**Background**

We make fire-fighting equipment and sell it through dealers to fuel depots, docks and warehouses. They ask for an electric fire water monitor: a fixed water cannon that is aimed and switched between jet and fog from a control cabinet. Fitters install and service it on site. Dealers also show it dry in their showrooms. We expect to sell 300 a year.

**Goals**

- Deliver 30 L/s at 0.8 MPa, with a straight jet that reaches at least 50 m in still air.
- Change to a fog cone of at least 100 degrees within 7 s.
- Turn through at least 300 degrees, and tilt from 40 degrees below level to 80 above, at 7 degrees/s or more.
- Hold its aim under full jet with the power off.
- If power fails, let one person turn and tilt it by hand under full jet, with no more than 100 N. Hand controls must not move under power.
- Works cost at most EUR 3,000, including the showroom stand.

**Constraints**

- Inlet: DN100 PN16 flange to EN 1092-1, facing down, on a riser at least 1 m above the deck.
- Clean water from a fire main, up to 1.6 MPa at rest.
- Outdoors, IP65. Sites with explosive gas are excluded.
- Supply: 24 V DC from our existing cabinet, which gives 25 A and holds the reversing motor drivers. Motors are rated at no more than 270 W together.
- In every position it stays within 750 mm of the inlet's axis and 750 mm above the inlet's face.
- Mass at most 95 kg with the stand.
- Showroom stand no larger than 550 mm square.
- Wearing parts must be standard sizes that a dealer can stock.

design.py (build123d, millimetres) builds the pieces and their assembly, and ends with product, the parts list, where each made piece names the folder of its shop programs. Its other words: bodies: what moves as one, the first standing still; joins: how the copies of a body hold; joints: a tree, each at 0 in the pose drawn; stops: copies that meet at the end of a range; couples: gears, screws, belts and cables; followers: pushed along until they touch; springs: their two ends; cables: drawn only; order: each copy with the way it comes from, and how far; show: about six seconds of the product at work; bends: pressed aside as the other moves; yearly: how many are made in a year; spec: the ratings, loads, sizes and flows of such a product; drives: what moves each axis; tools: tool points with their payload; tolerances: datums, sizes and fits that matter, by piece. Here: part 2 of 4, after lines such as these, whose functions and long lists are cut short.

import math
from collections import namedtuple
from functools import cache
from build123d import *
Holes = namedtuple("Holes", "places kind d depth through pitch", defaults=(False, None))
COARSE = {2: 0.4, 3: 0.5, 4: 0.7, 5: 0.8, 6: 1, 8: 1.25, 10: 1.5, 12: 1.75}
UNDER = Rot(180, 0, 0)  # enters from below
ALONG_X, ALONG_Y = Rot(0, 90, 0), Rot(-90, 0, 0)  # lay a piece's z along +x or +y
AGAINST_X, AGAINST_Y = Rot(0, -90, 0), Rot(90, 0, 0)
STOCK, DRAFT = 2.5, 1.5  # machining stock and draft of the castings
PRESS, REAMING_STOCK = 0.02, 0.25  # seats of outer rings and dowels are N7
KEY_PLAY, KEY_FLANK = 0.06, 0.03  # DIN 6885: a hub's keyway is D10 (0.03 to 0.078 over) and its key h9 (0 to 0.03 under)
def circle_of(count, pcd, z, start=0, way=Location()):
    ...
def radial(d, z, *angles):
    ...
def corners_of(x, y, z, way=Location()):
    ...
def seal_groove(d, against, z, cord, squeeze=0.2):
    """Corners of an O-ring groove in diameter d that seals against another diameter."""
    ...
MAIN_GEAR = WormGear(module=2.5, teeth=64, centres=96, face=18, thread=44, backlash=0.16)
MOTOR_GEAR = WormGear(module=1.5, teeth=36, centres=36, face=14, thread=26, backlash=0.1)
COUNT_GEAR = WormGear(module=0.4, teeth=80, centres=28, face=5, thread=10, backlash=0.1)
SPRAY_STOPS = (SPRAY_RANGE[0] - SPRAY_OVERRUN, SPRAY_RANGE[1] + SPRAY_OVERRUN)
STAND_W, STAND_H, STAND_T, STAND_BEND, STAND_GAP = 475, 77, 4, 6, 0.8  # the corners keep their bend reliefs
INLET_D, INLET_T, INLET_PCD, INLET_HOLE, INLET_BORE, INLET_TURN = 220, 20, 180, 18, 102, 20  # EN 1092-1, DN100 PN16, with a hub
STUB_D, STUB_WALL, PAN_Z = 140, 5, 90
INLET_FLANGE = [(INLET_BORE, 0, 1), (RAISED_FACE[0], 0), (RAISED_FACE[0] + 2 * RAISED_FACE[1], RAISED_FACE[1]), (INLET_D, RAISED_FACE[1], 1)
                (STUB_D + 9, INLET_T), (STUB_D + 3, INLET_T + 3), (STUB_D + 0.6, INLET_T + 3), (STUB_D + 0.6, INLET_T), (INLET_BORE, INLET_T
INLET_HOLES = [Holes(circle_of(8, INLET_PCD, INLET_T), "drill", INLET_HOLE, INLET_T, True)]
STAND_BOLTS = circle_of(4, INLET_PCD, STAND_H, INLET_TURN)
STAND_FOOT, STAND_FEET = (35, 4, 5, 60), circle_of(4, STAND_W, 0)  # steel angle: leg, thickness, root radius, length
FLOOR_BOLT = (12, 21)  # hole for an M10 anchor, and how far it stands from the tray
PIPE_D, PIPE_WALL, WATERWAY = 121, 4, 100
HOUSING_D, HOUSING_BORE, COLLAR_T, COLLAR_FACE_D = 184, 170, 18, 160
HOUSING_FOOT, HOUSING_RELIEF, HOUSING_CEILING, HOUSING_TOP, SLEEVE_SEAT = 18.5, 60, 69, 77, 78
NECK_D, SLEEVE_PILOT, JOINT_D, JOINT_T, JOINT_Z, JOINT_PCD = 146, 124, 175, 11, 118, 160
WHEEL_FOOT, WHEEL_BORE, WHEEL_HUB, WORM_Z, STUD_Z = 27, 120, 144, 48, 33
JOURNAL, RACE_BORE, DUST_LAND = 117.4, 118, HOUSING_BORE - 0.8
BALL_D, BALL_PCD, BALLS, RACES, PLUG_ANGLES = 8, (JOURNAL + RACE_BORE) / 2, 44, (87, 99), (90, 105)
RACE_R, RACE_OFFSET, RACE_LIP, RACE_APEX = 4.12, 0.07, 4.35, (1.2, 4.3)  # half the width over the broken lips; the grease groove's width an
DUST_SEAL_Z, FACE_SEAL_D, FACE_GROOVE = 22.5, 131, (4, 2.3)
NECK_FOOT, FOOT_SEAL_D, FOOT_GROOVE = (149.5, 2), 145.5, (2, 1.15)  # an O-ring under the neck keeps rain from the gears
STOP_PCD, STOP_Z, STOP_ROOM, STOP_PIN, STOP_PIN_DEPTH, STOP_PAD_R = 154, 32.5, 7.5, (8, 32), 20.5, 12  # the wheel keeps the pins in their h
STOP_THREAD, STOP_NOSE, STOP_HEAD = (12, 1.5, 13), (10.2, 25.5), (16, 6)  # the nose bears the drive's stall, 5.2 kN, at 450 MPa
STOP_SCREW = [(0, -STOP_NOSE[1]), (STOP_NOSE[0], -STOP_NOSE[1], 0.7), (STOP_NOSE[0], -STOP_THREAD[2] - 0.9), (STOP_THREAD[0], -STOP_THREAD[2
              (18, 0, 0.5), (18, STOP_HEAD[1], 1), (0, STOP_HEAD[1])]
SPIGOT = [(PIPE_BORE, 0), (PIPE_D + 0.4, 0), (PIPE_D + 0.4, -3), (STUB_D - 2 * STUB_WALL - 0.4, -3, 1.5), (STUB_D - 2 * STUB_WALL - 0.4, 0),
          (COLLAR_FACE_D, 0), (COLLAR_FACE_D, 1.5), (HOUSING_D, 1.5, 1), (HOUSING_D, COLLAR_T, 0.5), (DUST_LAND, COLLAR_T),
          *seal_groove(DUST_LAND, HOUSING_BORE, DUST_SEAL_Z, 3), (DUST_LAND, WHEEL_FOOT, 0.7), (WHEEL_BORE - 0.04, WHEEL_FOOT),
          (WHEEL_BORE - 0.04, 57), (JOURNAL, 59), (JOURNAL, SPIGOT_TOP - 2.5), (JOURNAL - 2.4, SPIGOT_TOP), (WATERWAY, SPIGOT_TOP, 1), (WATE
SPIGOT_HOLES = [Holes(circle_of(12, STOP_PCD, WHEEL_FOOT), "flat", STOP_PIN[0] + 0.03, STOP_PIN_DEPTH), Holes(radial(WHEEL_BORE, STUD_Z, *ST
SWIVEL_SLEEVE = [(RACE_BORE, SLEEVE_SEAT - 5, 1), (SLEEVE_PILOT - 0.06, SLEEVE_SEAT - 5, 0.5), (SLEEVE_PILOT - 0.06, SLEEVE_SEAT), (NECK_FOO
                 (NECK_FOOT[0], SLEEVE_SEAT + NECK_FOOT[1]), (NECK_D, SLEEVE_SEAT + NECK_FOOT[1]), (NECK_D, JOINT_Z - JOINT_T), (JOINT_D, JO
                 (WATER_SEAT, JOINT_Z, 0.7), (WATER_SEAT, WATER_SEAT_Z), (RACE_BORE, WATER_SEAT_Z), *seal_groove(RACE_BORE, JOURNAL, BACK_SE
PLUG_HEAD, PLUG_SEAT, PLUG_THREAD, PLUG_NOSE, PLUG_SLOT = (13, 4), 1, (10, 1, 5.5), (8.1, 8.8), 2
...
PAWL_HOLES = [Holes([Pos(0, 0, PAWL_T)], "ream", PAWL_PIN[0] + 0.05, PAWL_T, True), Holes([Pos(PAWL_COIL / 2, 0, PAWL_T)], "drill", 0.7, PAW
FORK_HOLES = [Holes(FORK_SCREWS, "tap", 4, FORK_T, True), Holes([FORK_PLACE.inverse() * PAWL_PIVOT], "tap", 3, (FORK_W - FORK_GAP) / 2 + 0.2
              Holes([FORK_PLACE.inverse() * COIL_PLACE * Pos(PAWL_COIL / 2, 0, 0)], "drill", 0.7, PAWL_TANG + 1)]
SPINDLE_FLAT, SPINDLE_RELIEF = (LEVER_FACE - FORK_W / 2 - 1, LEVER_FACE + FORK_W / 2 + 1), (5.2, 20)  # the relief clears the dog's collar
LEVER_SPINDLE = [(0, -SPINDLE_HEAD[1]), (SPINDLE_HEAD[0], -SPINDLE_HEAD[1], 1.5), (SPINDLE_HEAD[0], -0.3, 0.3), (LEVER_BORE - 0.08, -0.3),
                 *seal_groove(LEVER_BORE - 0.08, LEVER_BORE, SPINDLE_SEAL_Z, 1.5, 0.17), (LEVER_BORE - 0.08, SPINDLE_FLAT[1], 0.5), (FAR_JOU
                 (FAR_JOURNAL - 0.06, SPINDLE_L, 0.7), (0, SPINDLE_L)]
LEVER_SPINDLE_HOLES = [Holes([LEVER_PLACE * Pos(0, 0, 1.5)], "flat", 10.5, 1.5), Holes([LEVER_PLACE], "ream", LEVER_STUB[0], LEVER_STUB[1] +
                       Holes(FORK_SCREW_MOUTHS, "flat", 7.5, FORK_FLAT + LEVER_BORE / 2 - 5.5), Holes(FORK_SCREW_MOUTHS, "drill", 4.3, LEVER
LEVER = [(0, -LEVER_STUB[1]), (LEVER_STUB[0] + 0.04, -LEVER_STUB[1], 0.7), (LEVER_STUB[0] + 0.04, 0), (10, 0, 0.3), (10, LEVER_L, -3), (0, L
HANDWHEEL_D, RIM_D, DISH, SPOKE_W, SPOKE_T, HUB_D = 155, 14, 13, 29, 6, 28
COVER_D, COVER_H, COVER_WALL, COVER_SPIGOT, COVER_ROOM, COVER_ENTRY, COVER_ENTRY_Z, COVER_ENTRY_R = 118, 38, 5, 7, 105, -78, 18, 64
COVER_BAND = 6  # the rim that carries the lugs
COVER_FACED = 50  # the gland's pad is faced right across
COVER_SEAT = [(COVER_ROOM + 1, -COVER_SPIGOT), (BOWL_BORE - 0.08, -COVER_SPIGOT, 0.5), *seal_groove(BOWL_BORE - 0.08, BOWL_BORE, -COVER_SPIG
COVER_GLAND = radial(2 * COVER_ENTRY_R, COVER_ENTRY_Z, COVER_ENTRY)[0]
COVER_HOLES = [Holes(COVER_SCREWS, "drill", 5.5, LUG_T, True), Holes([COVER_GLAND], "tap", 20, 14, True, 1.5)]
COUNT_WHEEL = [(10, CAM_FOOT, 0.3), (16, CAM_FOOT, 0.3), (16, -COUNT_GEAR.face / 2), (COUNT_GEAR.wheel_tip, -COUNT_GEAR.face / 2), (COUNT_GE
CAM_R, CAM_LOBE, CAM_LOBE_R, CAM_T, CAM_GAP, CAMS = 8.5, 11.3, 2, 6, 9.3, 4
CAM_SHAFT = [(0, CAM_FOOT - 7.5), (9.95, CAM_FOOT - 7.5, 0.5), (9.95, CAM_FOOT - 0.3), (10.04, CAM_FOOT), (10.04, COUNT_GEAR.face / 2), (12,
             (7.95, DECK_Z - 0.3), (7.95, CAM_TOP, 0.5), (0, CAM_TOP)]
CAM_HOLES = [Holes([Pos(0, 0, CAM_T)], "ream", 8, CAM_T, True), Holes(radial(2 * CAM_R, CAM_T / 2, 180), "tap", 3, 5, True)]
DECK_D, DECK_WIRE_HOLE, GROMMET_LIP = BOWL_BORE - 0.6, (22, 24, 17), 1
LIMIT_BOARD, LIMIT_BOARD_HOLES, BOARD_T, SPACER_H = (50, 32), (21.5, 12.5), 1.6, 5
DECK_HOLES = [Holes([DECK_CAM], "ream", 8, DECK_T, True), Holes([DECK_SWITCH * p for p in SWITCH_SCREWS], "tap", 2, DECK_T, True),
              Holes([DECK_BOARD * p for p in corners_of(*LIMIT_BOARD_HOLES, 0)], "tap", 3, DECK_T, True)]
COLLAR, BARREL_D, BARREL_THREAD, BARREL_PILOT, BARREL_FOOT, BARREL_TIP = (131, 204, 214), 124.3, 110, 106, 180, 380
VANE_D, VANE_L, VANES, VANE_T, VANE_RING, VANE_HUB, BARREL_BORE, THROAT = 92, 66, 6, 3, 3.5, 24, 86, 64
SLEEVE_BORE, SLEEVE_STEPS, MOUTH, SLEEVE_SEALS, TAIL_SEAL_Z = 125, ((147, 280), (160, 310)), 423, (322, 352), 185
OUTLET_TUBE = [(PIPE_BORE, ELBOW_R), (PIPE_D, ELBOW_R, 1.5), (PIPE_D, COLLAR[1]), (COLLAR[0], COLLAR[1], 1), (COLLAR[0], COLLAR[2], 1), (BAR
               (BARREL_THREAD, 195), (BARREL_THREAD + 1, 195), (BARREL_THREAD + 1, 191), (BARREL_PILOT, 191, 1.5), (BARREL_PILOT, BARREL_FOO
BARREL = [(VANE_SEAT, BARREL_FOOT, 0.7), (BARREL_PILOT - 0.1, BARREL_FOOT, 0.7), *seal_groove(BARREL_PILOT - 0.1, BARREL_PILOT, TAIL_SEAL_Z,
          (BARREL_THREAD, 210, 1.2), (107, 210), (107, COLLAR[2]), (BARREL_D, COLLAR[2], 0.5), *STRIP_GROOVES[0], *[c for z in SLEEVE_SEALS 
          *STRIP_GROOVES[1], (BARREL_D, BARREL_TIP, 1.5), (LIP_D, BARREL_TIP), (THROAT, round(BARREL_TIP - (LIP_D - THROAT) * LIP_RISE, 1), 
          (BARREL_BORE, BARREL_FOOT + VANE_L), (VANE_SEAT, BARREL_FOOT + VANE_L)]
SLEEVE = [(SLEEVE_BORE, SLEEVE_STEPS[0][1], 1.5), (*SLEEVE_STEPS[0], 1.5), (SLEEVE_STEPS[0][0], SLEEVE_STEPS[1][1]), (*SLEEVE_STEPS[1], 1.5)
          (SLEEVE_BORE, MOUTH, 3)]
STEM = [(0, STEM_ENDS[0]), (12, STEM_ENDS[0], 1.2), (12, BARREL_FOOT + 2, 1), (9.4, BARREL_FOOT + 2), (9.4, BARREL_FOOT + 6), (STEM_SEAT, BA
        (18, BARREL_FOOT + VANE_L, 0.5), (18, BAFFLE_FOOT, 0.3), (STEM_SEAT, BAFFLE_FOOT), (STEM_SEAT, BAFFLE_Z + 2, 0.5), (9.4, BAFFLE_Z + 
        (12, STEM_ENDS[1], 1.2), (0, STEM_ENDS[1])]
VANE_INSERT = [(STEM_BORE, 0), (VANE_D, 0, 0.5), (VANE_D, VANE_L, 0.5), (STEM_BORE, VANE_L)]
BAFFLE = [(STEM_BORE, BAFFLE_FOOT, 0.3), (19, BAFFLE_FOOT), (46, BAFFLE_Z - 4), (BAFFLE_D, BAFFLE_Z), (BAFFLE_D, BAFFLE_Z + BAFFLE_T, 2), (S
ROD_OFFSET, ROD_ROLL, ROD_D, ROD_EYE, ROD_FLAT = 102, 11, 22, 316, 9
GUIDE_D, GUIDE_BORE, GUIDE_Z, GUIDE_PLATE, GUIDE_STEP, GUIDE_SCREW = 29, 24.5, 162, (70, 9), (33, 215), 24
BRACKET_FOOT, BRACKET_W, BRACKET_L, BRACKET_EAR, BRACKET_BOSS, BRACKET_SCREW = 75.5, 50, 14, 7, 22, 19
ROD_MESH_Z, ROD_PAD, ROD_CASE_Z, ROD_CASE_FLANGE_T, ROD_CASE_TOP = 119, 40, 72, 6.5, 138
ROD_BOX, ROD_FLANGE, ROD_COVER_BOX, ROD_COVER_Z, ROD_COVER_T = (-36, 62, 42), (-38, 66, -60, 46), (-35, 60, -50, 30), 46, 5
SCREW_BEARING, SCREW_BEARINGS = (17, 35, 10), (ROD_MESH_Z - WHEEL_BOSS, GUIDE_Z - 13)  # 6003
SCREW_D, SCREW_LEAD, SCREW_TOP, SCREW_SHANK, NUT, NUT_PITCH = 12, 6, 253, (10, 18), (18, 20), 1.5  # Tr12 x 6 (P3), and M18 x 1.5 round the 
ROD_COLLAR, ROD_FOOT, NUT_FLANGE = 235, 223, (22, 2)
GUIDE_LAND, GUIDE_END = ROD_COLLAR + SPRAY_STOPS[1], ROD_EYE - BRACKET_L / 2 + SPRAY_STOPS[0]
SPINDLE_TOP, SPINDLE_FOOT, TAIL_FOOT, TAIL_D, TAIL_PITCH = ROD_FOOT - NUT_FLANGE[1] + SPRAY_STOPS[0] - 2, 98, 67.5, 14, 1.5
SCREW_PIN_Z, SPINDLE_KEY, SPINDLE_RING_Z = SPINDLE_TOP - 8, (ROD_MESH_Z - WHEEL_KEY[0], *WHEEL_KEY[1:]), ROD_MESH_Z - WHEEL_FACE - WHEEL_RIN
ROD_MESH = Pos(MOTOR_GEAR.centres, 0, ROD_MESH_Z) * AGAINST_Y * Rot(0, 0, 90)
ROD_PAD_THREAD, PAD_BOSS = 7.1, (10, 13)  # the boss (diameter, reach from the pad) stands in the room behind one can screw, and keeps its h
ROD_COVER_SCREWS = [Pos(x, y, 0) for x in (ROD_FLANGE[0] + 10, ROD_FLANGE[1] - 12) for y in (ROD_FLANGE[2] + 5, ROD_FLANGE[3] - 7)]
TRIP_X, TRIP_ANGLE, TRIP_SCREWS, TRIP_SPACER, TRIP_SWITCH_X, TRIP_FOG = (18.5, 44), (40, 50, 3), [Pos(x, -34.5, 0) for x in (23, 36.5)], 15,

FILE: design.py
ROD_CASE_HOLES = [Holes(corners_of(GUIDE_SCREW, GUIDE_SCREW, GUIDE_Z), "tap", 6, 13), *pad_holes(ROD_MESH, ROD_PAD, 2, ROD_PAD_THREAD),
                  *(Holes([Pos(0, 0, ROD_CASE_Z) * p * UNDER for p in ROD_COVER_SCREWS[side::2]], "tap", 4, 7.5, not side) for side in (0, 1)),
                  Holes([Pos(0, 0, ROD_CASE_Z) * p * UNDER for p in TRIP_SCREWS], "tap", 3, 8)]
ROD_BOARD = Pos(-12, -17.5, ROD_COVER_Z + 9) * Rot(0, 0, -90)
ROD_COVER_FACE = ROD_CASE_Z
ROD_COVER_HOLES = [Holes([Pos(0, 0, ROD_COVER_FACE) * p for p in ROD_COVER_SCREWS], "drill", 4.5, ROD_COVER_T, True), Holes([ROD_BOARD * p for p in corners_of(*LIMIT_BOARD_HOLES, 0)], "tap", 3, 5.5)]
GUIDE_FRONT, WIPER_Z = GUIDE_Z + GUIDE_PLATE[1], GUIDE_END - 6
GUIDE_SEAL_D, GUIDE_GROOVE = 44, (2.5, 1.55)
GUIDE_TUBE = [(GUIDE_BORE, GUIDE_Z - 2.9), (SCREW_BEARING[1] - 0.08, GUIDE_Z - 2.9, 0.5), (SCREW_BEARING[1] - 0.08, GUIDE_Z), (94, GUIDE_Z), (94, GUIDE_FRONT), (GUIDE_STEP[0], GUIDE_FRONT, -1),
              (*GUIDE_STEP, 1), (GUIDE_D, GUIDE_STEP[1]), (GUIDE_D, GUIDE_END, 0.5),
              (ROD_D + 0.08, GUIDE_END, 0.3), *seal_groove(ROD_D + 0.08, ROD_D, WIPER_Z, 1.5)[::-1], (ROD_D + 0.08, GUIDE_LAND, 0.3), (GUIDE_BORE, GUIDE_LAND)]
GUIDE_SCREWS = corners_of(GUIDE_SCREW, GUIDE_SCREW, GUIDE_FRONT)
GUIDE_TUBE_HOLES = [Holes(GUIDE_SCREWS, "drill", 6.6, GUIDE_PLATE[1], True)]
SADDLE_L, SADDLE_FACE = COLLAR[1] - GUIDE_FRONT, -10  # it is welded against the outlet tube's collar
SADDLE_SCREWS = [Pos(-GUIDE_SCREW, side * GUIDE_SCREW, GUIDE_FRONT + SADDLE_L) for side in (-1, 1)]
ROD_SADDLE_HOLES = [Holes(SADDLE_SCREWS, "drill", 6.6, SADDLE_L, True)]
EYE_PIN, EYE_PIN_SEAT, EYE_PLAY = (8, 25, 11), 5, 1  # shoulder screw: diameter, length, thread; the eye floats on it
PUSH_ROD = [(0, ROD_FOOT), (GUIDE_BORE - 0.1, ROD_FOOT, 0.5), (GUIDE_BORE - 0.1, ROD_COLLAR, 0.2), (ROD_D, ROD_COLLAR), (ROD_D, ROD_EYE + 11, -8), (0, ROD_EYE + 11)]
PUSH_ROD_HOLES = [Holes([Pos(0, 0, ROD_FOOT) * UNDER], "drill", 13, SCREW_TOP - SPRAY_STOPS[0] - ROD_FOOT + 2), Holes([Pos(0, 0, ROD_FOOT) * UNDER], "tap", NUT[0], NUT[1] + 2.5, False, NUT_PITCH),
                  Holes(radial(ROD_D, ROD_EYE, 0), "flat", 15, ROD_D / 2 - ROD_FLAT), Holes(radial(2 * ROD_FLAT, ROD_EYE, 0), "drill", EYE_PIN[0] + 0.1, 2 * ROD_FLAT, True),
                  Holes(radial(GUIDE_BORE, ROD_FOOT + 6, 90), "tap", 4, 3.8, True)]
SCREW_SPINDLE = [(0, TAIL_FOOT), (TAIL_D, TAIL_FOOT, 1), (TAIL_D, SPINDLE_FOOT - 3, 0.9), (TAIL_D - 2.2, SPINDLE_FOOT - 3), (TAIL_D - 2.2, SPINDLE_FOOT), (16.98, SPINDLE_FOOT, 0.7),
                 *ring_groove(16.98, SPINDLE_RING_Z), (16.98, SCREW_BEARINGS[0] - 1), (17.01, SCREW_BEARINGS[0]), (17.01, SCREW_BEARINGS[1] + SCREW_BEARING[2]),
                 (21, SCREW_BEARINGS[1] + SCREW_BEARING[2], 0.3), (21, SPINDLE_TOP, 0.3), (0, SPINDLE_TOP)]
SCREW_SPINDLE_HOLES = [Holes([Pos(0, 0, SPINDLE_TOP)], "ream", SCREW_SHANK[0] + 0.02, SCREW_SHANK[1] + 0.5), Holes(radial(21, SCREW_PIN_Z, 0), "ream", 4 - PRESS, 21, True)]
BRACKET_H = ROD_OFFSET - ROD_FLAT - EYE_PLAY - BRACKET_FOOT
BRACKET_SCREWS = [Pos(0, side * BRACKET_SCREW, BRACKET_EAR) for side in (-1, 1)]
ROD_BRACKET_HOLES = [Holes(BRACKET_SCREWS, "drill", 5.5, BRACKET_EAR, True), Holes([Pos(0, 0, BRACKET_H)], "flat", EYE_PIN[0], EYE_PIN_SEAT),
                     Holes([Pos(0, 0, BRACKET_H)], "tap", 6, BRACKET_H, True)]
BRACKET_PLACE = Pos(BRACKET_FOOT, 0, ROD_EYE) * ALONG_X
SLEEVE_HOLES = [Holes([BRACKET_PLACE * Pos(0, 0, -BRACKET_EAR) * p for p in BRACKET_SCREWS], "tap", 5, 10.5)]

# ------------------------------------------------------------------ junction box: z = 0 on its back, x down its length
BOX_L, BOX_W, BOX_H, BOX_WALL, BOX_FLOOR, BOX_CORNER = 170, 110, 68, 8, 7, 7
LID_T, DOME, DOME_H, BOX_SCREW, BOX_ROOM_R = 7, (77, 50, 34), 28, (76, 46), 30
BOX_ON_BEND, BOX_LEAN, BOX_LEVEL, BOX_OUT, BOX_SHIFT, BOX_SADDLE_T, BOX_SADDLE_W = 17, 17, 6.5, 105, 34, 15, 42
BOX_GLAND_X, BOX_GLAND_Z, SPOT = 37, 40, 2.3
BOX_LOOP = ((BOX_WALL - BOX_L) / 2, (BOX_L - BOX_WALL) / 2, (BOX_WALL - BOX_W) / 2, (BOX_W - BOX_WALL) / 2, BOX_ROOM_R + BOX_WALL / 2)  # runs inside the lid's screws
ADAPTOR, ADAPTOR_THREAD = (28, 5), (25, 1.5, 8)  # the hexagons under the box's glands
BOX_GLANDS = [Pos(x, side * (BOX_W / 2 - SPOT), BOX_GLAND_Z) * way for x, side, way in ((-BOX_GLAND_X, -1, AGAINST_Y), (BOX_GLAND_X, -1, AGAINST_Y), (-BOX_GLAND_X, 1, ALONG_Y))]
BOX_SOCKET = Pos(BOX_L / 2 - SPOT, -15, BOX_GLAND_Z) * ALONG_X
SADDLE_BOLTS = [Pos(side * 12, 0, 0) for side in (-1, 1)]
ON_SADDLE = Rot(0, 0, BOX_LEVEL) * Pos(BOX_SHIFT, 0, 0)
BOX_BOLTS = [ON_SADDLE.inverse() * p for p in SADDLE_BOLTS]
BOX_BOARD, BOX_BOARD_HOLES, BOX_BOARD_Z, EARTH = (96, 64), (43, 27), 18, Pos(60, 18, 18)
BOX_PLUGS = {"pan": (-24, -20, -7), "spray": (24, -20, -7), "tilt": (-24, 20, 7)}  # x, and y of the drive's plugs and of the cabinet's
BOX_PLUG_PAIR = 7  # power and signal stand so far either side of x
LID_SCREWS = corners_of(*BOX_SCREW, 0)
BOX_HOLES = [Holes([Pos(0, 0, BOX_H) * p for p in LID_SCREWS], "tap", 6, 14), Holes(corners_of(*BOX_BOARD_HOLES, BOX_BOARD_Z), "tap", 3, 7), Holes([EARTH], "tap", 5, 8.5),
             Holes([Pos(0, 0, BOX_FLOOR + 1) * p for p in BOX_BOLTS], "flat", 16, 2.5), Holes([Pos(0, 0, BOX_FLOOR) * p for p in BOX_BOLTS], "drill", 9, BOX_FLOOR, True),
             Holes([p * Pos(0, 0, 2 * SPOT) for p in (*BOX_GLANDS, BOX_SOCKET)], "flat", 35, 2 * SPOT), Holes([BOX_SOCKET], "tap", 20, 10, True, 1.5),
             Holes(BOX_GLANDS, "tap", ADAPTOR_THREAD[0], 10, True, ADAPTOR_THREAD[1])]
LID_HOLES = [Holes([Pos(0, 0, LID_T) * p for p in LID_SCREWS], "drill", 6.6, LID_T, True)]
BOX_SADDLE_HOLES = [Holes(SADDLE_BOLTS, "tap", 8, 17)]


# ================================================================== sketches and features that many pieces share
UP, DOWN = (Align.CENTER, Align.CENTER, Align.MIN), (Align.CENTER, Align.CENTER, Align.MAX)


def section(corners):
    """Half of a turned piece's section, in the XZ plane."""
    with BuildSketch(Plane.XZ) as sketch:
        with BuildLine():
            Polyline(*[(c[0] / 2, c[1]) for c in corners], close=True)
        make_face()
        for d, z, edge in (c for c in corners if len(c) == 3):
            corner = sketch.vertices().sort_by_distance((d / 2, z, 0))[0]
            chamfer(corner, edge) if edge > 0 else fillet(corner, -edge)
    return sketch.sketch


def oblong(plane, x0, x1, y0, y1, radius=0):
    with BuildSketch(plane) as sketch:
        with Locations(((x0 + x1) / 2, (y0 + y1) / 2)):
            RectangleRounded(x1 - x0, y1 - y0, radius) if radius else Rectangle(x1 - x0, y1 - y0)
    return sketch.sketch


def disc(plane, x, y, d):
    with BuildSketch(plane) as sketch:
        with Locations((x, y)):
            Circle(d / 2)
    return sketch.sketch


def round_bar(place, d, z0, z1, mode=Mode.ADD):
    with Locations(place * Pos(0, 0, z0)):
        Cylinder(d / 2, z1 - z0, align=UP, mode=mode)


def block(x0, x1, y0, y1, z0, z1, mode=Mode.ADD):
    with Locations((x0, y0, z0)):
        Box(x1 - x0, y1 - y0, z1 - z0, align=Align.MIN, mode=mode)


def drill(patterns):
    """A blind tapped hole is drilled three pitches deeper than its thread."""
    for holes in patterns:
        with Locations(*holes.places):
            Cylinder(holes.d / 2, holes.depth, align=DOWN, mode=Mode.SUBTRACT)
            if holes.kind == "tap" and not holes.through:
                pitch = holes.pitch or COARSE[holes.d]
                Cylinder(round((holes.d - pitch) * 20) / 40, holes.depth + 3 * pitch, align=DOWN, mode=Mode.SUBTRACT)
            if holes.kind == "ream" and not holes.through:
                Cylinder(round(holes.d - REAMING_STOCK, 1) / 2, holes.depth + 0.6, align=DOWN, mode=Mode.SUBTRACT)


def turned(corners, holes=()):
    with BuildPart() as part:
        revolve(section(corners), Axis.Z)
        drill(holes)
    return part.part


def cut_races(d, side):
    """Both races, in a journal (side 1) or a bore (-1) of diameter d."""
    with BuildSketch(Plane.XZ) as sketch:
        for level, mode in ((1, Mode.ADD), (-1, Mode.INTERSECT)):
            with Locations((BALL_PCD / 2 + side * RACE_OFFSET, level * RACE_OFFSET)):
                Circle(RACE_R, mode=mode)
        with Locations((BALL_PCD / 2, 0)):
            Rectangle(2 * RACE_APEX[1], RACE_APEX[0])
        with Locations((d / 2, 0)):
            RegularPolygon(RACE_LIP, 4)
    for z in RACES:
        revolve(Pos(0, 0, z) * sketch.sketch, Axis.Z, mode=Mode.SUBTRACT)


def cut_worm(gear, z):
    """The thread, one turn at a time; the middle of its groove lies on +x at height z."""
    turns, over = math.ceil(gear.thread / 2 / gear.lead + 0.5), gear.worm_tip + 0.6
    outline = [(d, side * gear.groove(d) / 2) for d, side in ((gear.worm_root, -1), (over, -1), (over, 1), (gear.worm_root, 1))]
    groove = Solid.sweep(section(outline).face(), Wire([Edge.make_helix(gear.lead, gear.lead, gear.worm_d / 2)]), is_frenet=True)
    for k in range(-turns, turns):
        add(Pos(0, 0, z + k * gear.lead) * groove, mode=Mode.SUBTRACT)


def teeth(gear, z):
    """The wheel's involute teeth as a solid whose middle lies at height z."""
    pressure = math.atan(math.tan(math.radians(20)) / math.cos(math.radians(gear.helix)))
    base, root, tip = gear.wheel_d / 2 * math.cos(pressure), gear.wheel_d / 2 - 1.25 * gear.module, gear.wheel_tip / 2
    involute = lambda angle: math.tan(angle) - angle
    half = lambda r: math.degrees(math.pi / 2 / gear.teeth + involute(pressure) - involute(math.acos(min(base / r, 1))))
    point = lambda r, angle: Vector(r, 0, z - gear.face / 2).rotate(Axis.Z, angle)
    edges, step, middle = [], 360 / gear.teeth, gear.wheel_d / 2
    for a in (k * step for k in range(gear.teeth)):
        edges += [Edge.make_three_point_arc(*(point(r, a - half(r)) for r in (root, middle, tip))), Edge.make_line(point(tip, a - half(tip)), point(tip, a + half(tip))),
                  Edge.make_three_point_arc(*(point(r, a + half(r)) for r in (tip, middle, root))), Edge.make_line(point(root, a + half(root)), point(root, a + step - half(root)))]
    outline = Wire(edges)
    return Solid.make_loft([outline, Pos(0, 0, gear.face) * outline.rotate(Axis.Z, gear.twist)], ruled=True)


def toothed(corners, gear, z):
    """A helical wheel, for no load: its teeth, with the hub and bore of its turned blank."""
    core, bore = gear.wheel_d - 4 * gear.module, corners[0][0]
    add(teeth(gear, z))
    round_bar(Location(), (core + bore) / 2, z - gear.face, z + gear.face, Mode.SUBTRACT)
    revolve(section([(min(c[0], core), *c[1:]) for c in corners]), Axis.Z)


def hob_reach(gear, r, h, side):
    """The angle, in degrees, to which a hob of the worm's shape cuts one flank at radius r and height h as it rolls with the wheel."""
    hob, reach = gear.worm_d / 2 + 1.25 * gear.module, []
    for roll in (math.radians(k / 8) for k in range(-280, 281)):
        across = gear.centres - r * math.cos(roll)
        if math.hypot(across, h) <= hob:
            thread = side * (gear.lead + gear.backlash - gear.groove(2 * math.hypot(across, h))) / 2 + gear.lead * math.atan2(h, across) / math.tau
            reach.append(side * (roll + (thread - r * math.sin(roll)) / (gear.wheel_d / 2)))
    return side * math.degrees(max(reach))


def tooth_gap(gear):
    """One gap of a throated wheel, on +x about z = 0."""
    outlines, top = [], gear.wheel_rim / 2 + 0.1
    for h in ((gear.face / 2 + 0.1) * k / 3 for k in range(-3, 4)):
        root = gear.centres - math.sqrt((gear.worm_d / 2 + 1.25 * gear.module) ** 2 - h ** 2)
        left, right = ([Vector(r, 0, h).rotate(Axis.Z, hob_reach(gear, max(r, root + 0.25 * gear.module), h, side)) for r in (root, (root + top) / 2, top)] for side in (-1, 1))
        outlines.append(Wire([Edge.make_three_point_arc(*left), Edge.make_line(left[2], right[2]), Edge.make_three_point_arc(*right[::-1]), Edge.make_line(right[0], left[0])]))
    return Solid.make_loft(outlines)


def throated(corners, gear, z):
    """A worm wheel that wraps round its worm, and so touches it along a line."""
    revolve(section(corners), Axis.Z)
    revolve(disc(Plane.XZ, gear.centres, z, 2 * gear.centres - gear.wheel_tip), Axis.Z, mode=Mode.SUBTRACT)
    with Locations(*circle_of(gear.teeth, 0, z, gear.twist / 2 + 180 / gear.teeth)):
        add(tooth_gap(gear), mode=Mode.SUBTRACT)


def key_seat(key):
    middle, width, length, shaft = key
    with BuildSketch(Plane.XZ.offset(-shaft / 2)) as sketch:
        with Locations((0, middle)):
            SlotOverall(length, width, rotation=90)
    extrude(sketch.sketch, amount=0.6 * width, mode=Mode.SUBTRACT)


# ================================================================== stand and inlet
def make_stand():
    """A pan, folded down on four sides."""
    flat, half = STAND_W / 2 - STAND_BEND - STAND_T, STAND_W / 2
    knee = STAND_H - STAND_BEND - STAND_T
    with BuildPart() as part:
        block(-flat, flat, -flat, flat, STAND_H - STAND_T, STAND_H)
        for k, wide in enumerate((half - STAND_T - STAND_GAP, half) * 2):
            side = Plane.XZ.rotated((0, 0, 90 * k))
            with BuildSketch(side):
                with Locations((flat, knee)):
                    Circle(STAND_BEND + STAND_T)
                    Circle(STAND_BEND, mode=Mode.SUBTRACT)
                    Rectangle(half, half, align=Align.MIN, mode=Mode.INTERSECT)
            extrude(amount=flat, both=True)
            extrude(oblong(side, half - STAND_T, half, 0, knee), amount=wide, both=True)
        drill([Holes(STAND_BOLTS, "drill", INLET_HOLE, STAND_T), Holes([Pos(0, 0, STAND_H)], "drill", INLET_BORE, STAND_T)])
    return part.part


def make_stand_foot():
    """Its back lies against the tray's side, at x = 0."""
    leg, thick, root, length = STAND_FOOT
    with BuildPart() as part:
        block(0, leg, -length / 2, length / 2, 0, thick)
        block(0, thick, -length / 2, length / 2, 0, leg)
        fillet(part.edges().filter_by(Axis.Y).sort_by_distance((thick, 0, thick))[0], root)
        drill([Holes([Pos(FLOOR_BOLT[1], 0, thick)], "drill", FLOOR_BOLT[0], thick, True)])
    return part.part


def make_inlet_flange():
    return turned(INLET_FLANGE, INLET_HOLES)


def pipe(d, wall, length, holes=()):
    return turned([(d - 2 * wall, 0), (d, 0), (d, length), (d - 2 * wall, length)], holes)


def make_stub():
    return pipe(STUB_D, STUB_WALL, PAN_Z - INLET_T)


# ================================================================== swivel
def make_spigot():
    with BuildPart() as part:
        revolve(section(SPIGOT), Axis.Z)
        cut_races(JOURNAL, 1)
        drill(SPIGOT_HOLES)
    return part.part


def make_swivel_sleeve():
    width, depth = FACE_GROOVE
    with BuildPart() as part:
        revolve(section(SWIVEL_SLEEVE), Axis.Z)
        cut_races(RACE_BORE, -1)
        revolve(oblong(Plane.XZ, (FACE_SEAL_D - width) / 2, (FACE_SEAL_D + width) / 2, JOINT_Z - depth, JOINT_Z), Axis.Z, mode=Mode.SUBTRACT)
        drill([*SWIVEL_SLEEVE_HOLES, *BALL_HOLES])
    return part.part


def make_ball_plug():
    with BuildPart() as part:
        revolve(section(BALL_PLUG), Axis.Z)
        block(-PLUG_HEAD[0], PLUG_HEAD[0], -PLUG_SLOT / 2, PLUG_SLOT / 2, PLUG_HEAD[1] - PLUG_SLOT, PLUG_HEAD[1], Mode.SUBTRACT)
    return part.part


@cache
def gear_housing_body():
    """The casting's outside, parted level with the worm."""
    foot, lean = HOUSING_FOOT - STOCK, 2 * math.tan(math.radians(DRAFT))
    y, parting = -MAIN_GEAR.centres, Plane.XY.offset(WORM_Z)
    with BuildPart() as tube:
        round_bar(WORM_AXIS, TUBE_D, TUBE_END - 2 * STOCK, PLATE_X - 2)
        extrude(oblong(parting, TUBE_END - STOCK, PLATE_X, y - TUBE_D, y + TUBE_D), amount=TUBE_D, both=True, taper=DRAFT, mode=Mode.INTERSECT)
    with BuildPart() as plate:
        extrude(oblong(parting, PLATE_X - PLATE_T - 1, PLATE_X + STOCK + 0.5, y - PLATE_W / 2 - 0.5, y + PLATE_W / 2 + 0.5), amount=PLATE_W / 2, both=True, taper=DRAFT)
        fillet([e for e in plate.edges().filter_by(Axis.X) if abs(e.center().Z - WORM_Z) > 1], 5)
    with BuildPart() as pad:  # for the stop screw
        with BuildSketch(Plane.YZ.offset(HOUSING_BORE / 2)):
            with Locations((0, STOP_Z)):
                Circle(STOP_PAD_R)
            Polygon((0.02 - STOP_PAD_R, STOP_Z - 0.4), (STOP_PAD_R - 0.02, STOP_Z - 0.4), (STOP_PAD_R + 0.5, WORM_Z), (-STOP_PAD_R - 0.5, WORM_Z), align=None)
        extrude(amount=PLATE_X)
        extrude(oblong(parting, 0, PLATE_X + STOCK + 0.5, -TUBE_D, TUBE_D), amount=-PLATE_W / 2, taper=DRAFT, mode=Mode.INTERSECT)
    with BuildPart() as part:
        revolve(section([(0, foot), (HOUSING_D - lean * (WORM_Z - foot), foot), (HOUSING_D, WORM_Z), (HOUSING_D - lean * (HOUSING_TOP - WORM_Z), HOUSING_TOP, -2.5),
                         (NECK_FOOT[0] + 2.5, HOUSING_TOP), (NECK_FOOT[0] + 1.5, SLEEVE_SEAT + STOCK), (0, SLEEVE_SEAT + STOCK)]), Axis.Z)
        add([tube.part, plate.part, pad.part])
    return part.part


@cache
def gear_housing_room(prints=0):
    with BuildPart() as part:
        revolve(section([(0, HOUSING_FOOT - STOCK - prints), (HOUSING_BORE - 2 * STOCK, HOUSING_FOOT - STOCK - prints), (HOUSING_BORE - 2 * STOCK, HOUSING_RELIEF - 3),
                         (HOUSING_BORE + 1, HOUSING_RELIEF), (HOUSING_BORE + 1, HOUSING_CEILING - 1.5, -3), (SLEEVE_PILOT - 2 * STOCK, HOUSING_CEILING - 1.5), (SLEEVE_PILOT - 2 * STOCK, SLEEVE_SEAT + STOCK + prints), (0, SLEEVE_SEAT + STOCK + prints)]), Axis.Z)
        round_bar(WORM_AXIS, TUBE_BORE - 2 * STOCK, TUBE_END - STOCK - prints, PLATE_X + STOCK + 0.5 + prints)
        round_bar(WORM_AXIS, TUBE_BORE + 2, -TUBE_RELIEF, TUBE_RELIEF)
        extrude(oblong(Plane.XZ.offset(MAIN_GEAR.centres), -TUBE_RELIEF, TUBE_RELIEF, WORM_Z - MESH_WINDOW / 2, WORM_Z + MESH_WINDOW / 2, 4), amount=-TUBE_BORE)
    return part.part


def make_gear_housing():
    with BuildPart() as part:
        add(gear_housing_body())
        add(gear_housing_room(), mode=Mode.SUBTRACT)
        round_bar(Location(), HOUSING_D + 8, 0, HOUSING_FOOT, Mode.SUBTRACT)
        round_bar(Location(), NECK_FOOT[0] + 8, SLEEVE_SEAT, SLEEVE_SEAT + 9, Mode.SUBTRACT)
        revolve(oblong(Plane.XZ, (FOOT_SEAL_D - FOOT_GROOVE[0]) / 2, (FOOT_SEAL_D + FOOT_GROOVE[0]) / 2, SLEEVE_SEAT - FOOT_GROOVE[1], SLEEVE_SEAT), Axis.Z, mode=Mode.SUBTRACT)
        revolve(section([(0, HOUSING_FOOT), (HOUSING_BORE + 2, HOUSING_FOOT), (HOUSING_BORE, HOUSING_FOOT + 1), (HOUSING_BORE, HOUSING_RELIEF), (SLEEVE_PILOT, HOUSING_RELIEF),
                         (SLEEVE_PILOT, SLEEVE_SEAT - 0.5), (SLEEVE_PILOT + 1, SLEEVE_SEAT), (0, SLEEVE_SEAT)]), Axis.Z, mode=Mode.SUBTRACT)
        round_bar(WORM_AXIS, TUBE_D + 4, TUBE_END - 9, TUBE_END, Mode.SUBTRACT)
        block(PLATE_X, PLATE_X + 9, -HOUSING_D, HOUSING_D, 0, HOUSING_D, Mode.SUBTRACT)
        add(WORM_AXIS * turned([(0, TUBE_END), (WORM_SEAT + 1.4, TUBE_END), (WORM_SEAT, TUBE_END + 0.7), (WORM_SEAT, PLATE_X - 0.7), (WORM_SEAT + 1.4, PLATE_X), (0, PLATE_X)]), mode=Mode.SUBTRACT)
        for side, level in ((i, j) for i in (-1, 1) for j in (-1, 1)):
            seat = Plane.XY.offset(WORM_Z + level * NUT_SEAT)
            y0, y1 = sorted(-MAIN_GEAR.centres + side * y for y in (NUT_SEAT - 3, PLATE_W / 2 + NUT_SEAT_R + 1))
            extrude(oblong(seat, PLATE_X - PLATE_T - 2 * NUT_SEAT_R - 0.01, PLATE_X - PLATE_T, y0, y1, NUT_SEAT_R), amount=level * PLATE_W / 2, mode=Mode.SUBTRACT)
        drill([SCREW_SEATS, *GEAR_HOUSING_HOLES])
    return part.part


def stop_screw_head():
    with BuildSketch() as sketch:
        RegularPolygon(STOP_HEAD[0] / 2, 6, major_radius=False)
    return sketch.sketch


def make_stop_screw():
    with BuildPart() as part:
        revolve(section(STOP_SCREW), Axis.Z)
        extrude(stop_screw_head(), amount=STOP_NOSE[1], both=True, mode=Mode.INTERSECT)
    return part.part


def make_main_worm():
    with BuildPart() as part:
        revolve(section(MAIN_WORM), Axis.Z)
        cut_worm(MAIN_GEAR, 0)
        for y in (TONGUE_W / 2 - 0.04, -TONGUE_W / 2 + 0.04 - 10):
            block(-10, 10, y, y + 10, *TONGUE, Mode.SUBTRACT)
    return part.part


def make_worm_cap():
    return turned(WORM_CAP, WORM_CAP_HOLES)

# ================================================================== main bend
def make_bend_flange():
    return turned(BEND_FLANGE, BEND_FLANGE_HOLES)


def make_top_pipe():
    return pipe(PIPE_D, PIPE_WALL, TOP_PIPE_L, TOP_PIPE_HOLES)


def make_tail_pipe():
    return pipe(PIPE_D, PIPE_WALL, TAIL_PIPE_L)


def make_gauge_boss():
    return turned(GAUGE_BOSS, GAUGE_BOSS_HOLES)


# ================================================================== motor unit
def make_motor_housing():
    return turned(MOTOR_HOUSING, MOTOR_HOUSING_HOLES)


def make_motor_can():
    return turned(MOTOR_CAN, MOTOR_CAN_HOLES)


def motor_worm(pad):
    with BuildPart() as part:
        revolve(section(motor_worm_corners(pad)), Axis.Z)
        cut_worm(MOTOR_GEAR, 0)
        drill(motor_worm_holes(pad))
    return part.part


def make_actuator_worm():
    return motor_worm(CASE_PAD)


def make_rod_worm():
    return motor_worm(ROD_PAD)


def motor_seats(mesh, pad, faced):
    """Faces the pad, and bores the pilot and the seat of the worm's far bearing."""
    round_bar(mesh, faced, pad, pad + 9, Mode.SUBTRACT)
    add(mesh * turned([(0, pad), (TUBE_BORE + 1.4, pad), (TUBE_BORE, pad - 0.7), (TUBE_BORE, pad - MOTOR_PILOT - 4), (0, pad - MOTOR_PILOT - 4)]), mode=Mode.SUBTRACT)
    round_bar(mesh, TIP_BORE, -TIP_SEAT - TIP_BEARING[2], -TIP_SEAT + 1, Mode.SUBTRACT)
    round_bar(mesh, 16, -TIP_SEAT - TIP_BEARING[2] - 1, -TIP_SEAT, Mode.SUBTRACT)


# ================================================================== actuator
def count_tower(r, z0, z1):
    """Round the cam shaft, and drawn back to the parting."""
    with BuildPart() as part:
        with BuildSketch(Plane.XY.offset(z0)):
            with Locations((CAM_X, COUNT_GEAR.centres)):
                Circle(r)
            Polygon((CAM_X - r - 1, 0), (CAM_X + r + 1, 0), (CAM_X + r - 0.05, COUNT_GEAR.centres + 1), (CAM_X - r + 0.05, COUNT_GEAR.centres + 1), align=None)
        extrude(amount=z1 - z0)
        extrude(oblong(Plane.XZ, 0, 2 * CAM_X, z0, z1 + 9), amount=-60, taper=DRAFT, mode=Mode.INTERSECT)
    return part.part


def rear_outline(plane=Plane.XY):
    """The case's end and its cap, with a lug for each screw."""
    with BuildSketch(plane) as sketch:
        Circle(CASE_D / 2)
        with PolarLocations(REAR_PCD / 2, 4):
            Circle(REAR_LUG_R)
        fillet([v for v in sketch.vertices() if abs(math.hypot(v.X, v.Y) - CASE_D / 2) < 0.01], 8)
    return sketch.sketch


@cache
def case_body():
    """The casting's outside, parted at y = 0."""
    lug, half = LUG_PCD / 2 / math.sqrt(2), CASE_FLANGE_W / 2
    with BuildPart() as flange:
        extrude(oblong(Plane.XZ, -2 * STOCK, CASE_FLANGE_T, -half - 0.5, half + 0.5), amount=half, both=True, taper=DRAFT)
        fillet([e for e in flange.edges().filter_by(Axis.X) if abs(e.center().Y) > 1], 5)
        round_bar(ALONG_X, CASE_D, CASE_FLANGE_T - 4, CASE_L + 2 * STOCK)
        extrude(rear_outline(Plane.YZ.offset(CASE_L - REAR_LUG_L)), amount=REAR_LUG_L + 2 * STOCK)
        extrude(oblong(Plane.XZ, -STOCK - 0.5, CASE_L + STOCK + 0.5, -60, 60), amount=50, both=True, taper=DRAFT, mode=Mode.INTERSECT)
    with BuildPart() as lugs:
        with BuildSketch(Plane.XY.offset(LUG_FOOT - 2)):
            with Locations((lug, lug)):
                Circle(LUG_R)
            Polygon((lug - LUG_R, 20), (lug + LUG_R + 0.7, 20), (lug + LUG_R - 0.05, lug + 0.5), (lug - LUG_R, lug), align=None)
            mirror(about=Plane.XZ)
            mirror(about=Plane.YZ)
        extrude(amount=BOWL_TOP + 2 * STOCK - LUG_FOOT)
        extrude(oblong(Plane.XZ, -BOWL_D, BOWL_D, LUG_FOOT - 2, 2 * BOWL_TOP), amount=BOWL_D, both=True, taper=2 * DRAFT, mode=Mode.INTERSECT)
    with BuildPart() as part:
        add(flange.part)
        add(BOWL * turned([(0, 30), (50, 30), (BOWL_NECK_D, BOWL_NECK_Z, -3), (BOWL_D, BOWL_WAIST, -4), (BOWL_D, BOWL_TOP + 2 * STOCK), (0, BOWL_TOP + 2 * STOCK)]))
        add(BOWL * lugs.part)
        extrude(oblong(Plane.XZ, 25, 101, -4, BOWL_NECK_Z + 6, 5), amount=35, both=True, taper=DRAFT)  # trunk
        extrude(oblong(Plane.XZ, CASE_LABEL[0] - 21, CASE_LABEL[0] + 21, CASE_LABEL[2] - 32, CASE_LABEL[2] + 24, 5), amount=-CASE_LABEL[1], taper=DRAFT)  # pad for the data plate
        extrude(oblong(Plane.XZ, 13, 30, 30, BOWL_NECK_Z + 4), amount=17, both=True, taper=DRAFT)  # web under the bowl
        extrude(oblong(Plane.XZ, 17, 60, -8, 1), amount=41, taper=DRAFT)  # ribs
        with BuildSketch(Plane.XZ):  # the flange blends into the long rib
            Polygon((CASE_FLANGE_T - 3, -20), (CASE_FLANGE_T + 9, -8.5), (CASE_FLANGE_T + 9, 1.5), (CASE_FLANGE_T - 3, 13), align=None)
        extrude(amount=half + 1.5, taper=DRAFT)
        extrude(oblong(Plane.XZ, 33, 42, -4, BOWL_NECK_Z + 4), amount=40, taper=DRAFT)
        extrude(disc(Plane.XZ, 38, LEVER_Z + 3, 24), amount=38, taper=DRAFT)
        extrude(disc(Plane.XZ, WHEEL_X, MOTOR_GEAR.centres, 36), amount=43, taper=DRAFT)  # behind the worm's bearing
        extrude(disc(Plane.XZ, LEVER_X, LEVER_Z, 33), amount=LEVER_FACE + STOCK, taper=DRAFT)
        extrude(disc(Plane.XZ, LEVER_X, LEVER_Z, 28), amount=LEVER_FACE - SPINDLE_L - 7, taper=DRAFT)  # round the spindle's far journal
        extrude(disc(Plane.XZ, WHEEL_X, MOTOR_GEAR.centres, MOTOR_HOUSING_D + 3), amount=-CASE_PAD - STOCK, taper=DRAFT)  # motor pad
        add(count_tower(25, -26, BOWL_WAIST + 8))
        extrude(oblong(Plane.XZ, -BOWL_X, 3 * BOWL_X, -60, BOWL_TOP + STOCK + 1), amount=80, both=True, taper=DRAFT, mode=Mode.INTERSECT)
    return part.part


@cache
def case_room(prints=0):
    top = BOWL_TOP + STOCK + 1 + prints
    with BuildPart() as part:
        add(ALONG_X * turned([(0, -STOCK - 0.5 - prints), (54, -STOCK - 0.5 - prints), (54, CASE_FLANGE_T), (CASE_CORE, CASE_FLANGE_T + 5), (CASE_CORE, CASE_L - 12), (REAR_BORE - 2 * STOCK, CASE_L - 9),
                              (REAR_BORE - 2 * STOCK, CASE_L + STOCK + 0.5 + prints), (0, CASE_L + STOCK + 0.5 + prints)]))
        add(BOWL * turned([(0, 37), (48, 37), (BOWL_NECK_D - 10, BOWL_NECK_Z + 5), (BOWL_BORE - 2 * STOCK, BOWL_WAIST), (BOWL_BORE - 2 * STOCK, top), (0, top)]))
        extrude(oblong(Plane.XY, 32, 94, -28.5, 28.5, 6), amount=BOWL_NECK_Z + 8)
        round_bar(CAM_AXIS, COUNT_GEAR.wheel_tip + 2 * STOCK + 0.7, CAM_FOOT - 2, DECK_Z + 4)
        round_bar(CASE_MESH, 66, 18, CASE_PAD - 14)
        round_bar(CASE_MESH, 30, 0, CASE_PAD + STOCK + prints)
        round_bar(CASE_MESH, 31, -50, -TIP_SEAT, Mode.SUBTRACT)
        round_bar(CAM_AXIS, 17, -40, CAM_FOOT + STOCK, Mode.SUBTRACT)
        for place in DECK_SCREWS:
            extrude(oblong(Plane(BOWL * place).offset(STOCK), -6, 14, -6, 6, 5), amount=-45, mode=Mode.SUBTRACT)
    return part.part


def make_actuator_case():
    with BuildPart() as part:
        add(case_body())
        add(case_room(), mode=Mode.SUBTRACT)
        block(-9, 0, -45, 45, -45, 45, Mode.SUBTRACT)
        round_bar(ALONG_X, REAR_PCD + 2 * REAR_LUG_R + 2, CASE_L, CASE_L + 9, Mode.SUBTRACT)
        round_bar(BOWL, 2 * BOWL_D, BOWL_TOP, BOWL_TOP + 9, Mode.SUBTRACT)
        add(ALONG_X * turned([(0, 0), (CASE_ROOM + 1.4, 0), (CASE_ROOM, 0.7), (CASE_ROOM, FRONT_SEAT), (0, FRONT_SEAT)]), mode=Mode.SUBTRACT)
        add(ALONG_X * turned([(0, CASE_L - 12), (REAR_BORE, CASE_L - 12), (REAR_BORE, CASE_L - 0.7), (REAR_BORE + 1.4, CASE_L), (0, CASE_L)]), mode=Mode.SUBTRACT)
        add(BOWL * turned([(0, DECK_Z), (BOWL_BORE, DECK_Z), (BOWL_BORE, BOWL_TOP - 0.7), (BOWL_BORE + 1.4, BOWL_TOP), (0, BOWL_TOP)]), mode=Mode.SUBTRACT)
        motor_seats(CASE_MESH, CASE_PAD, MOTOR_HOUSING_D + 6)
        add(LEVER_AXIS * turned([(0, -9), (36, -9), (36, 0), (LEVER_BORE + 1.6, 0), (LEVER_BORE - 0.4, 1), (0, 1)]), mode=Mode.SUBTRACT)
        drill([*CASE_HOLES, *CASE_JIG_HOLES])
    return part.part


@cache
def cover_casting():
    lean = 2 * math.tan(math.radians(DRAFT))
    foot = -COVER_SPIGOT - STOCK
    entry = Plane.YZ.rotated((0, 0, COVER_ENTRY))
    with BuildPart() as boss:
        with BuildSketch(entry.offset(45)):
            with Locations((0, COVER_ENTRY_Z)):
                Circle(15)
            Polygon((-15.7, -STOCK), (15.7, -STOCK), (14.98, COVER_ENTRY_Z + 0.4), (-14.98, COVER_ENTRY_Z + 0.4), align=None)
        extrude(amount=30)
        extrude(oblong(Plane.XY.rotated((0, 0, COVER_ENTRY)).offset(-STOCK), 0, COVER_ENTRY_R + STOCK, -30, 30), amount=COVER_H + STOCK, taper=DRAFT, mode=Mode.INTERSECT)
    with BuildPart() as part:
        revolve(section([(0, foot), (COVER_D - 1, foot), (COVER_D, -STOCK), (BOWL_D, -STOCK), (BOWL_D - lean * (STOCK + COVER_BAND), COVER_BAND, -1),
                         (COVER_D - lean * COVER_BAND, COVER_BAND), (COVER_D - lean * COVER_H, COVER_H, -4), (100, COVER_H), (96, COVER_H - 1.5), (0, COVER_H - 1.5)]), Axis.Z)
        for place in circle_of(4, LUG_PCD, -STOCK, 45):
            extrude(disc(Plane(place), 0, 0, 2 * LUG_R), amount=LUG_T + STOCK, taper=DRAFT)
        add(boss.part)
        revolve(section([(0, foot), (COVER_ROOM + 1, foot), (COVER_ROOM - 1.5, COVER_H - COVER_WALL - 1.5, -3), (0, COVER_H - COVER_WALL - 1.5)]), Axis.Z, mode=Mode.SUBTRACT)
    return part.part


def make_actuator_cover():
    with BuildPart() as part:
        add(cover_casting())
        revolve(section([(0, -20), (0, -COVER_SPIGOT), *COVER_SEAT[1:], (2 * BOWL_D, 0), (2 * BOWL_D, -20)]), Axis.Z, mode=Mode.SUBTRACT)
        round_bar(COVER_GLAND, COVER_FACED, 0, STOCK, Mode.SUBTRACT)
        drill(COVER_HOLES)
    return part.part


def make_output_cap():
    return turned(OUTPUT_CAP)


def make_rear_cap():
    with BuildPart() as part:
        revolve(section(REAR_CAP), Axis.Z)
        extrude(rear_outline(), amount=REAR_TOP, both=True, mode=Mode.INTERSECT)
        drill(REAR_CAP_HOLES)
    return part.part


def make_output_shaft():
    with BuildPart() as part:
        revolve(section(OUTPUT_SHAFT), Axis.Z)
        cut_worm(COUNT_GEAR, CAM_X)
        block(-12, 12, -TONGUE_W / 2, TONGUE_W / 2, 0, TONGUE[1] - PLATE_X + 1, Mode.SUBTRACT)
        key_seat(DOG_KEY)
    return part.part


def make_hand_shaft():
    with BuildPart() as part:
        revolve(section(HAND_SHAFT), Axis.Z)
        block(-20, 20, -DOG_SLOT[0] / 2, DOG_SLOT[0] / 2, CUP_X, CUP_X + CUP_DEPTH, Mode.SUBTRACT)
        drill(HAND_SHAFT_HOLES)
        key_seat(HUB_KEY)
    return part.part


def keyway(key, z0, z1):
    """DIN 6885 keyway in a hub."""
    half = (key[1] + KEY_PLAY) / 2
    block(-half, half, 0, keyway_top(key), z0, z1, Mode.SUBTRACT)


def keyway_top(key):
    return key[3] / 2 + 0.4 * key[1] + 0.3


def make_clutch_plate():
    with BuildPart() as part:
        revolve(section(CLUTCH_PLATE), Axis.Z)
        with BuildSketch(Plane.XY.offset(CLUTCH_FLOOR)):
            SlotOverall(DOG_SLOT_L, DOG_SLOT[0])
        extrude(amount=DOG_SLOT[1], mode=Mode.SUBTRACT)
        drill(CLUTCH_PLATE_HOLES)
    return part.part


def make_dog():
    with BuildPart() as part:
        revolve(section(DOG), Axis.Z)
        for y in (DOG_LUG[0] / 2, -DOG_LUG[0] / 2 - 20):
            for z in (-DOG_LUG[1], DOG_L):
                block(-20, 20, y, y + 20, z, z + DOG_LUG[1], Mode.SUBTRACT)
        keyway(DOG_KEY, 0, DOG_L)
    return part.part


def make_clutch_spring():
    return pipe(SPRING_D, SPRING_WIRE, SPRING_L)


def keeper_core():
    """What the keeper's slot leaves of the spindle: an arc as long as the lever's swing, between two flats that stop it."""
    ends = [Vector(0, KEEPER_R).rotate(Axis.Z, -a) for a in (0, LEVER_SWING / 2, LEVER_SWING)]
    with BuildSketch(Plane.XY.offset(KEEPER_Z - KEEPER_SLOT / 2)) as sketch:
        with BuildLine():
            ThreePointArc(*ends)
            Polyline(ends[2], ends[2] + Vector(LEVER_BORE, 0).rotate(Axis.Z, -LEVER_SWING), (LEVER_BORE, -LEVER_BORE), (-LEVER_BORE, -LEVER_BORE), (-LEVER_BORE, KEEPER_R), ends[0])
        make_face()
    return sketch.sketch


def make_lever_spindle():
    with BuildPart() as part:
        revolve(section(LEVER_SPINDLE), Axis.Z)
        extrude(disc(Plane.XY.offset(KEEPER_Z - KEEPER_SLOT / 2), 0, 0, LEVER_BORE + 2) - keeper_core(), amount=KEEPER_SLOT, dir=(0, 0, 1), mode=Mode.SUBTRACT)
        block(-LEVER_BORE, -FORK_FLAT, -LEVER_BORE, LEVER_BORE, *SPINDLE_FLAT, Mode.SUBTRACT)
        block(-LEVER_BORE, LEVER_BORE, -LEVER_BORE, -SPINDLE_RELIEF[0], LEVER_FACE - SPINDLE_RELIEF[1] / 2, LEVER_FACE + SPINDLE_RELIEF[1] / 2, Mode.SUBTRACT)
        drill(LEVER_SPINDLE_HOLES)
    return part.part


def make_lever():
    return turned(LEVER)


def fork_outline():
    """The spindle's axis lies along x; the fork goes in through the case's rear bore."""
    with BuildSketch() as sketch:
        add(oblong(Plane.XY, -FORK_W / 2, FORK_W / 2, -FORK_W, FORK_ARM))
        with Locations((0, -LEVER_Z)):
            Circle(REAR_BORE / 2 - 0.7, mode=Mode.INTERSECT)
        with Locations((0, FORK_THROAT + FORK_GAP)):
            SlotOverall(2 * FORK_GAP, FORK_GAP, rotation=90, mode=Mode.SUBTRACT)
    return sketch.sketch


def make_fork():
    with BuildPart() as part:
        extrude(fork_outline(), amount=FORK_T)
        drill(FORK_HOLES)
    return part.part


def pawl_outline():
    """A hub, and a leg along +x whose flat foot keeps it upright."""
    with BuildSketch() as sketch:
        Polygon((0, -PAWL_HUB / 2 + 0.7), (PAWL_L - 3, -PAWL_FOOT / 2), (PAWL_L, -PAWL_FOOT / 2), (PAWL_L, PAWL_FOOT / 2), (PAWL_L - 3, PAWL_FOOT / 2), (0, PAWL_HUB / 2 - 0.7), align=None)
        fillet(sketch.vertices().group_by(Axis.X)[-1], PAWL_TOE)
        Circle(PAWL_HUB / 2)
    return sketch.sketch


def make_pawl():
    with BuildPart() as part:
        extrude(pawl_outline(), amount=PAWL_T)
        drill(PAWL_HOLES)
    return part.part


def make_pawl_spring():
    """A left-hand coil with a tang along its axis at each end: the first in the fork, on +x, and the last in the pawl."""
    r, rise = PAWL_COIL / 2, PAWL_GAP - 2 * TANG_BEND
    wrap = PAWL_WRAP - 2 * TANG_LAG
    with BuildPart() as part:
        with BuildLine() as path:
            coil = Helix(rise * 360 / wrap, rise, r, (0, 0, TANG_BEND), lefthand=True)
            for end, way in ((0, -1), (1, 1)):
                bend = TangentArc(coil @ end, coil @ end + (coil % end + Vector(0, 0, 1)) * way * TANG_BEND, tangent=(coil % end) * way)
                Line(bend @ 1, bend @ 1 + (bend % 1) * PAWL_TANG)
        with BuildSketch(Plane(path.wire() @ 0, z_dir=path.wire() % 0)):
            Circle(PAWL_WIRE / 2)
        sweep(path=path.wire())
    return part.part


RIM_R, RIM_Z = (HANDWHEEL_D - RIM_D) / 2, 29
DISH_LINE = [(HUB_D - 4, RIM_Z - DISH), (2 * RIM_R - RIM_D, RIM_Z)]  # the spokes' upper side, where the die parts


@cache
def handwheel_casting():
    with BuildPart() as spokes:
        for angle in (0, 120, 240):
            extrude(oblong(Plane.XY.rotated((0, 0, angle)).offset(RIM_Z), 2, RIM_R + 5, -SPOKE_W / 2, SPOKE_W / 2), amount=-RIM_Z, taper=3)
        revolve(section([(12, RIM_Z - DISH), *DISH_LINE, (2 * RIM_R, RIM_Z), (2 * RIM_R, RIM_Z - SPOKE_T + 1), (12, RIM_Z - DISH - SPOKE_T - 4)]), Axis.Z, mode=Mode.INTERSECT)
    with BuildPart() as part:
        revolve(section([(0, -1.5), (HUB_D - 2, -1.5), (HUB_D, RIM_Z - DISH + 0.5), (HUB_D - 1, HUB_L + 1.5), (0, HUB_L + 1.5)]), Axis.Z)
        add(spokes.part)
        revolve(disc(Plane.XZ, RIM_R, RIM_Z, RIM_D), Axis.Z)
    return part.part


def make_handwheel():
    with BuildPart() as part:
        add(handwheel_casting())
        round_bar(Location(), HUB_D + 2, -5, 0, Mode.SUBTRACT)
        round_bar(Location(), HUB_D + 2, HUB_L, HUB_L + 5, Mode.SUBTRACT)
        round_bar(Location(), HUB_BORE, 0, HUB_L, Mode.SUBTRACT)
        keyway(HUB_KEY, 0, HUB_L)
    return part.part


def make_count_wheel():
    with BuildPart() as part:
        toothed(COUNT_WHEEL, COUNT_GEAR, 0)
    return part.part


def make_cam_shaft():
    return turned(CAM_SHAFT)


def cam_outline():
    """The base circle and the lobe's circle, joined by their tangents."""
    out = CAM_LOBE - CAM_LOBE_R
    touch = Vector(1, 0).rotate(Axis.Z, math.degrees(math.acos((CAM_R - CAM_LOBE_R) / out)))
    a, b = touch * CAM_R, touch * CAM_LOBE_R + Vector(out, 0)
    with BuildSketch() as sketch:
        with BuildLine():
            ThreePointArc((b.X, -b.Y), (CAM_LOBE, 0), b)
            Line(b, a)
            ThreePointArc(a, (-CAM_R, 0), (a.X, -a.Y))
            Line((a.X, -a.Y), (b.X, -b.Y))
        make_face()
    return sketch.sketch


def make_cam():
    with BuildPart() as part:
        extrude(cam_outline(), amount=CAM_T)
        drill(CAM_HOLES)
    return part.part


def deck_outline():
    with BuildSketch() as sketch:
        Circle(DECK_D / 2)
        with Locations(*[(p.position.X, p.position.Y) for p in DECK_SCREWS]):
            Circle(4.5 / 2, mode=Mode.SUBTRACT)
        with Locations(DECK_WIRE_HOLE[:2]):
            Circle(DECK_WIRE_HOLE[2] / 2, mode=Mode.SUBTRACT)
    return sketch.sketch


def make_switch_deck():
    with BuildPart() as part:
        extrude(deck_outline(), amount=DECK_T)
        drill(DECK_HOLES)
    return part.part


def bare_board(size, holes):
    with BuildPart() as part:
        extrude(oblong(Plane.XY, -size[0] / 2, size[0] / 2, -size[1] / 2, size[1] / 2), amount=BOARD_T)
        drill([Holes(corners_of(*holes, BOARD_T), "drill", 3.2, BOARD_T)])
    return part.part


def make_limit_board():
    return bare_board(LIMIT_BOARD, LIMIT_BOARD_HOLES)


def data_plate_outline():
    width, height, _ = PLATE_SIZE
    with BuildSketch() as sketch:
        RectangleRounded(width, height, 3)
        with Locations(*[(p.position.X, p.position.Y) for p in PLATE_RIVETS]):
            Circle(RIVET[0] / 2 + 0.15, mode=Mode.SUBTRACT)
    return sketch.sketch


def make_data_plate():
    with BuildPart() as part:
        extrude(data_plate_outline(), amount=PLATE_SIZE[2])
    return part.part


# ================================================================== nozzle
def make_outlet_tube():
    return turned(OUTLET_TUBE)


def make_barrel():
    return turned(BARREL)


def vane_windows():
    with BuildSketch() as sketch:
        Circle(VANE_D / 2 - VANE_RING)
        Circle(VANE_HUB / 2, mode=Mode.SUBTRACT)
        with PolarLocations(VANE_D / 4, VANES):
            Rectangle(VANE_D / 2, VANE_T, mode=Mode.SUBTRACT)
        fillet(sketch.vertices(), 2)
    return sketch.sketch


def make_vane_insert():
    with BuildPart() as part:
        revolve(section(VANE_INSERT), Axis.Z)
        extrude(vane_windows(), amount=VANE_L, mode=Mode.SUBTRACT)
    return part.part


def make_stem():
    return turned(STEM)


def make_baffle():
    return turned(BAFFLE)

def make_sleeve():
    with BuildPart() as part:
        revolve(section(SLEEVE), Axis.Z)
        block(BRACKET_FOOT, ROD_OFFSET, -BRACKET_W, BRACKET_W, SLEEVE_STEPS[1][1] - 1, ROD_EYE + BRACKET_L / 2 + 0.2, Mode.SUBTRACT)
        drill(SLEEVE_HOLES)
    return part.part
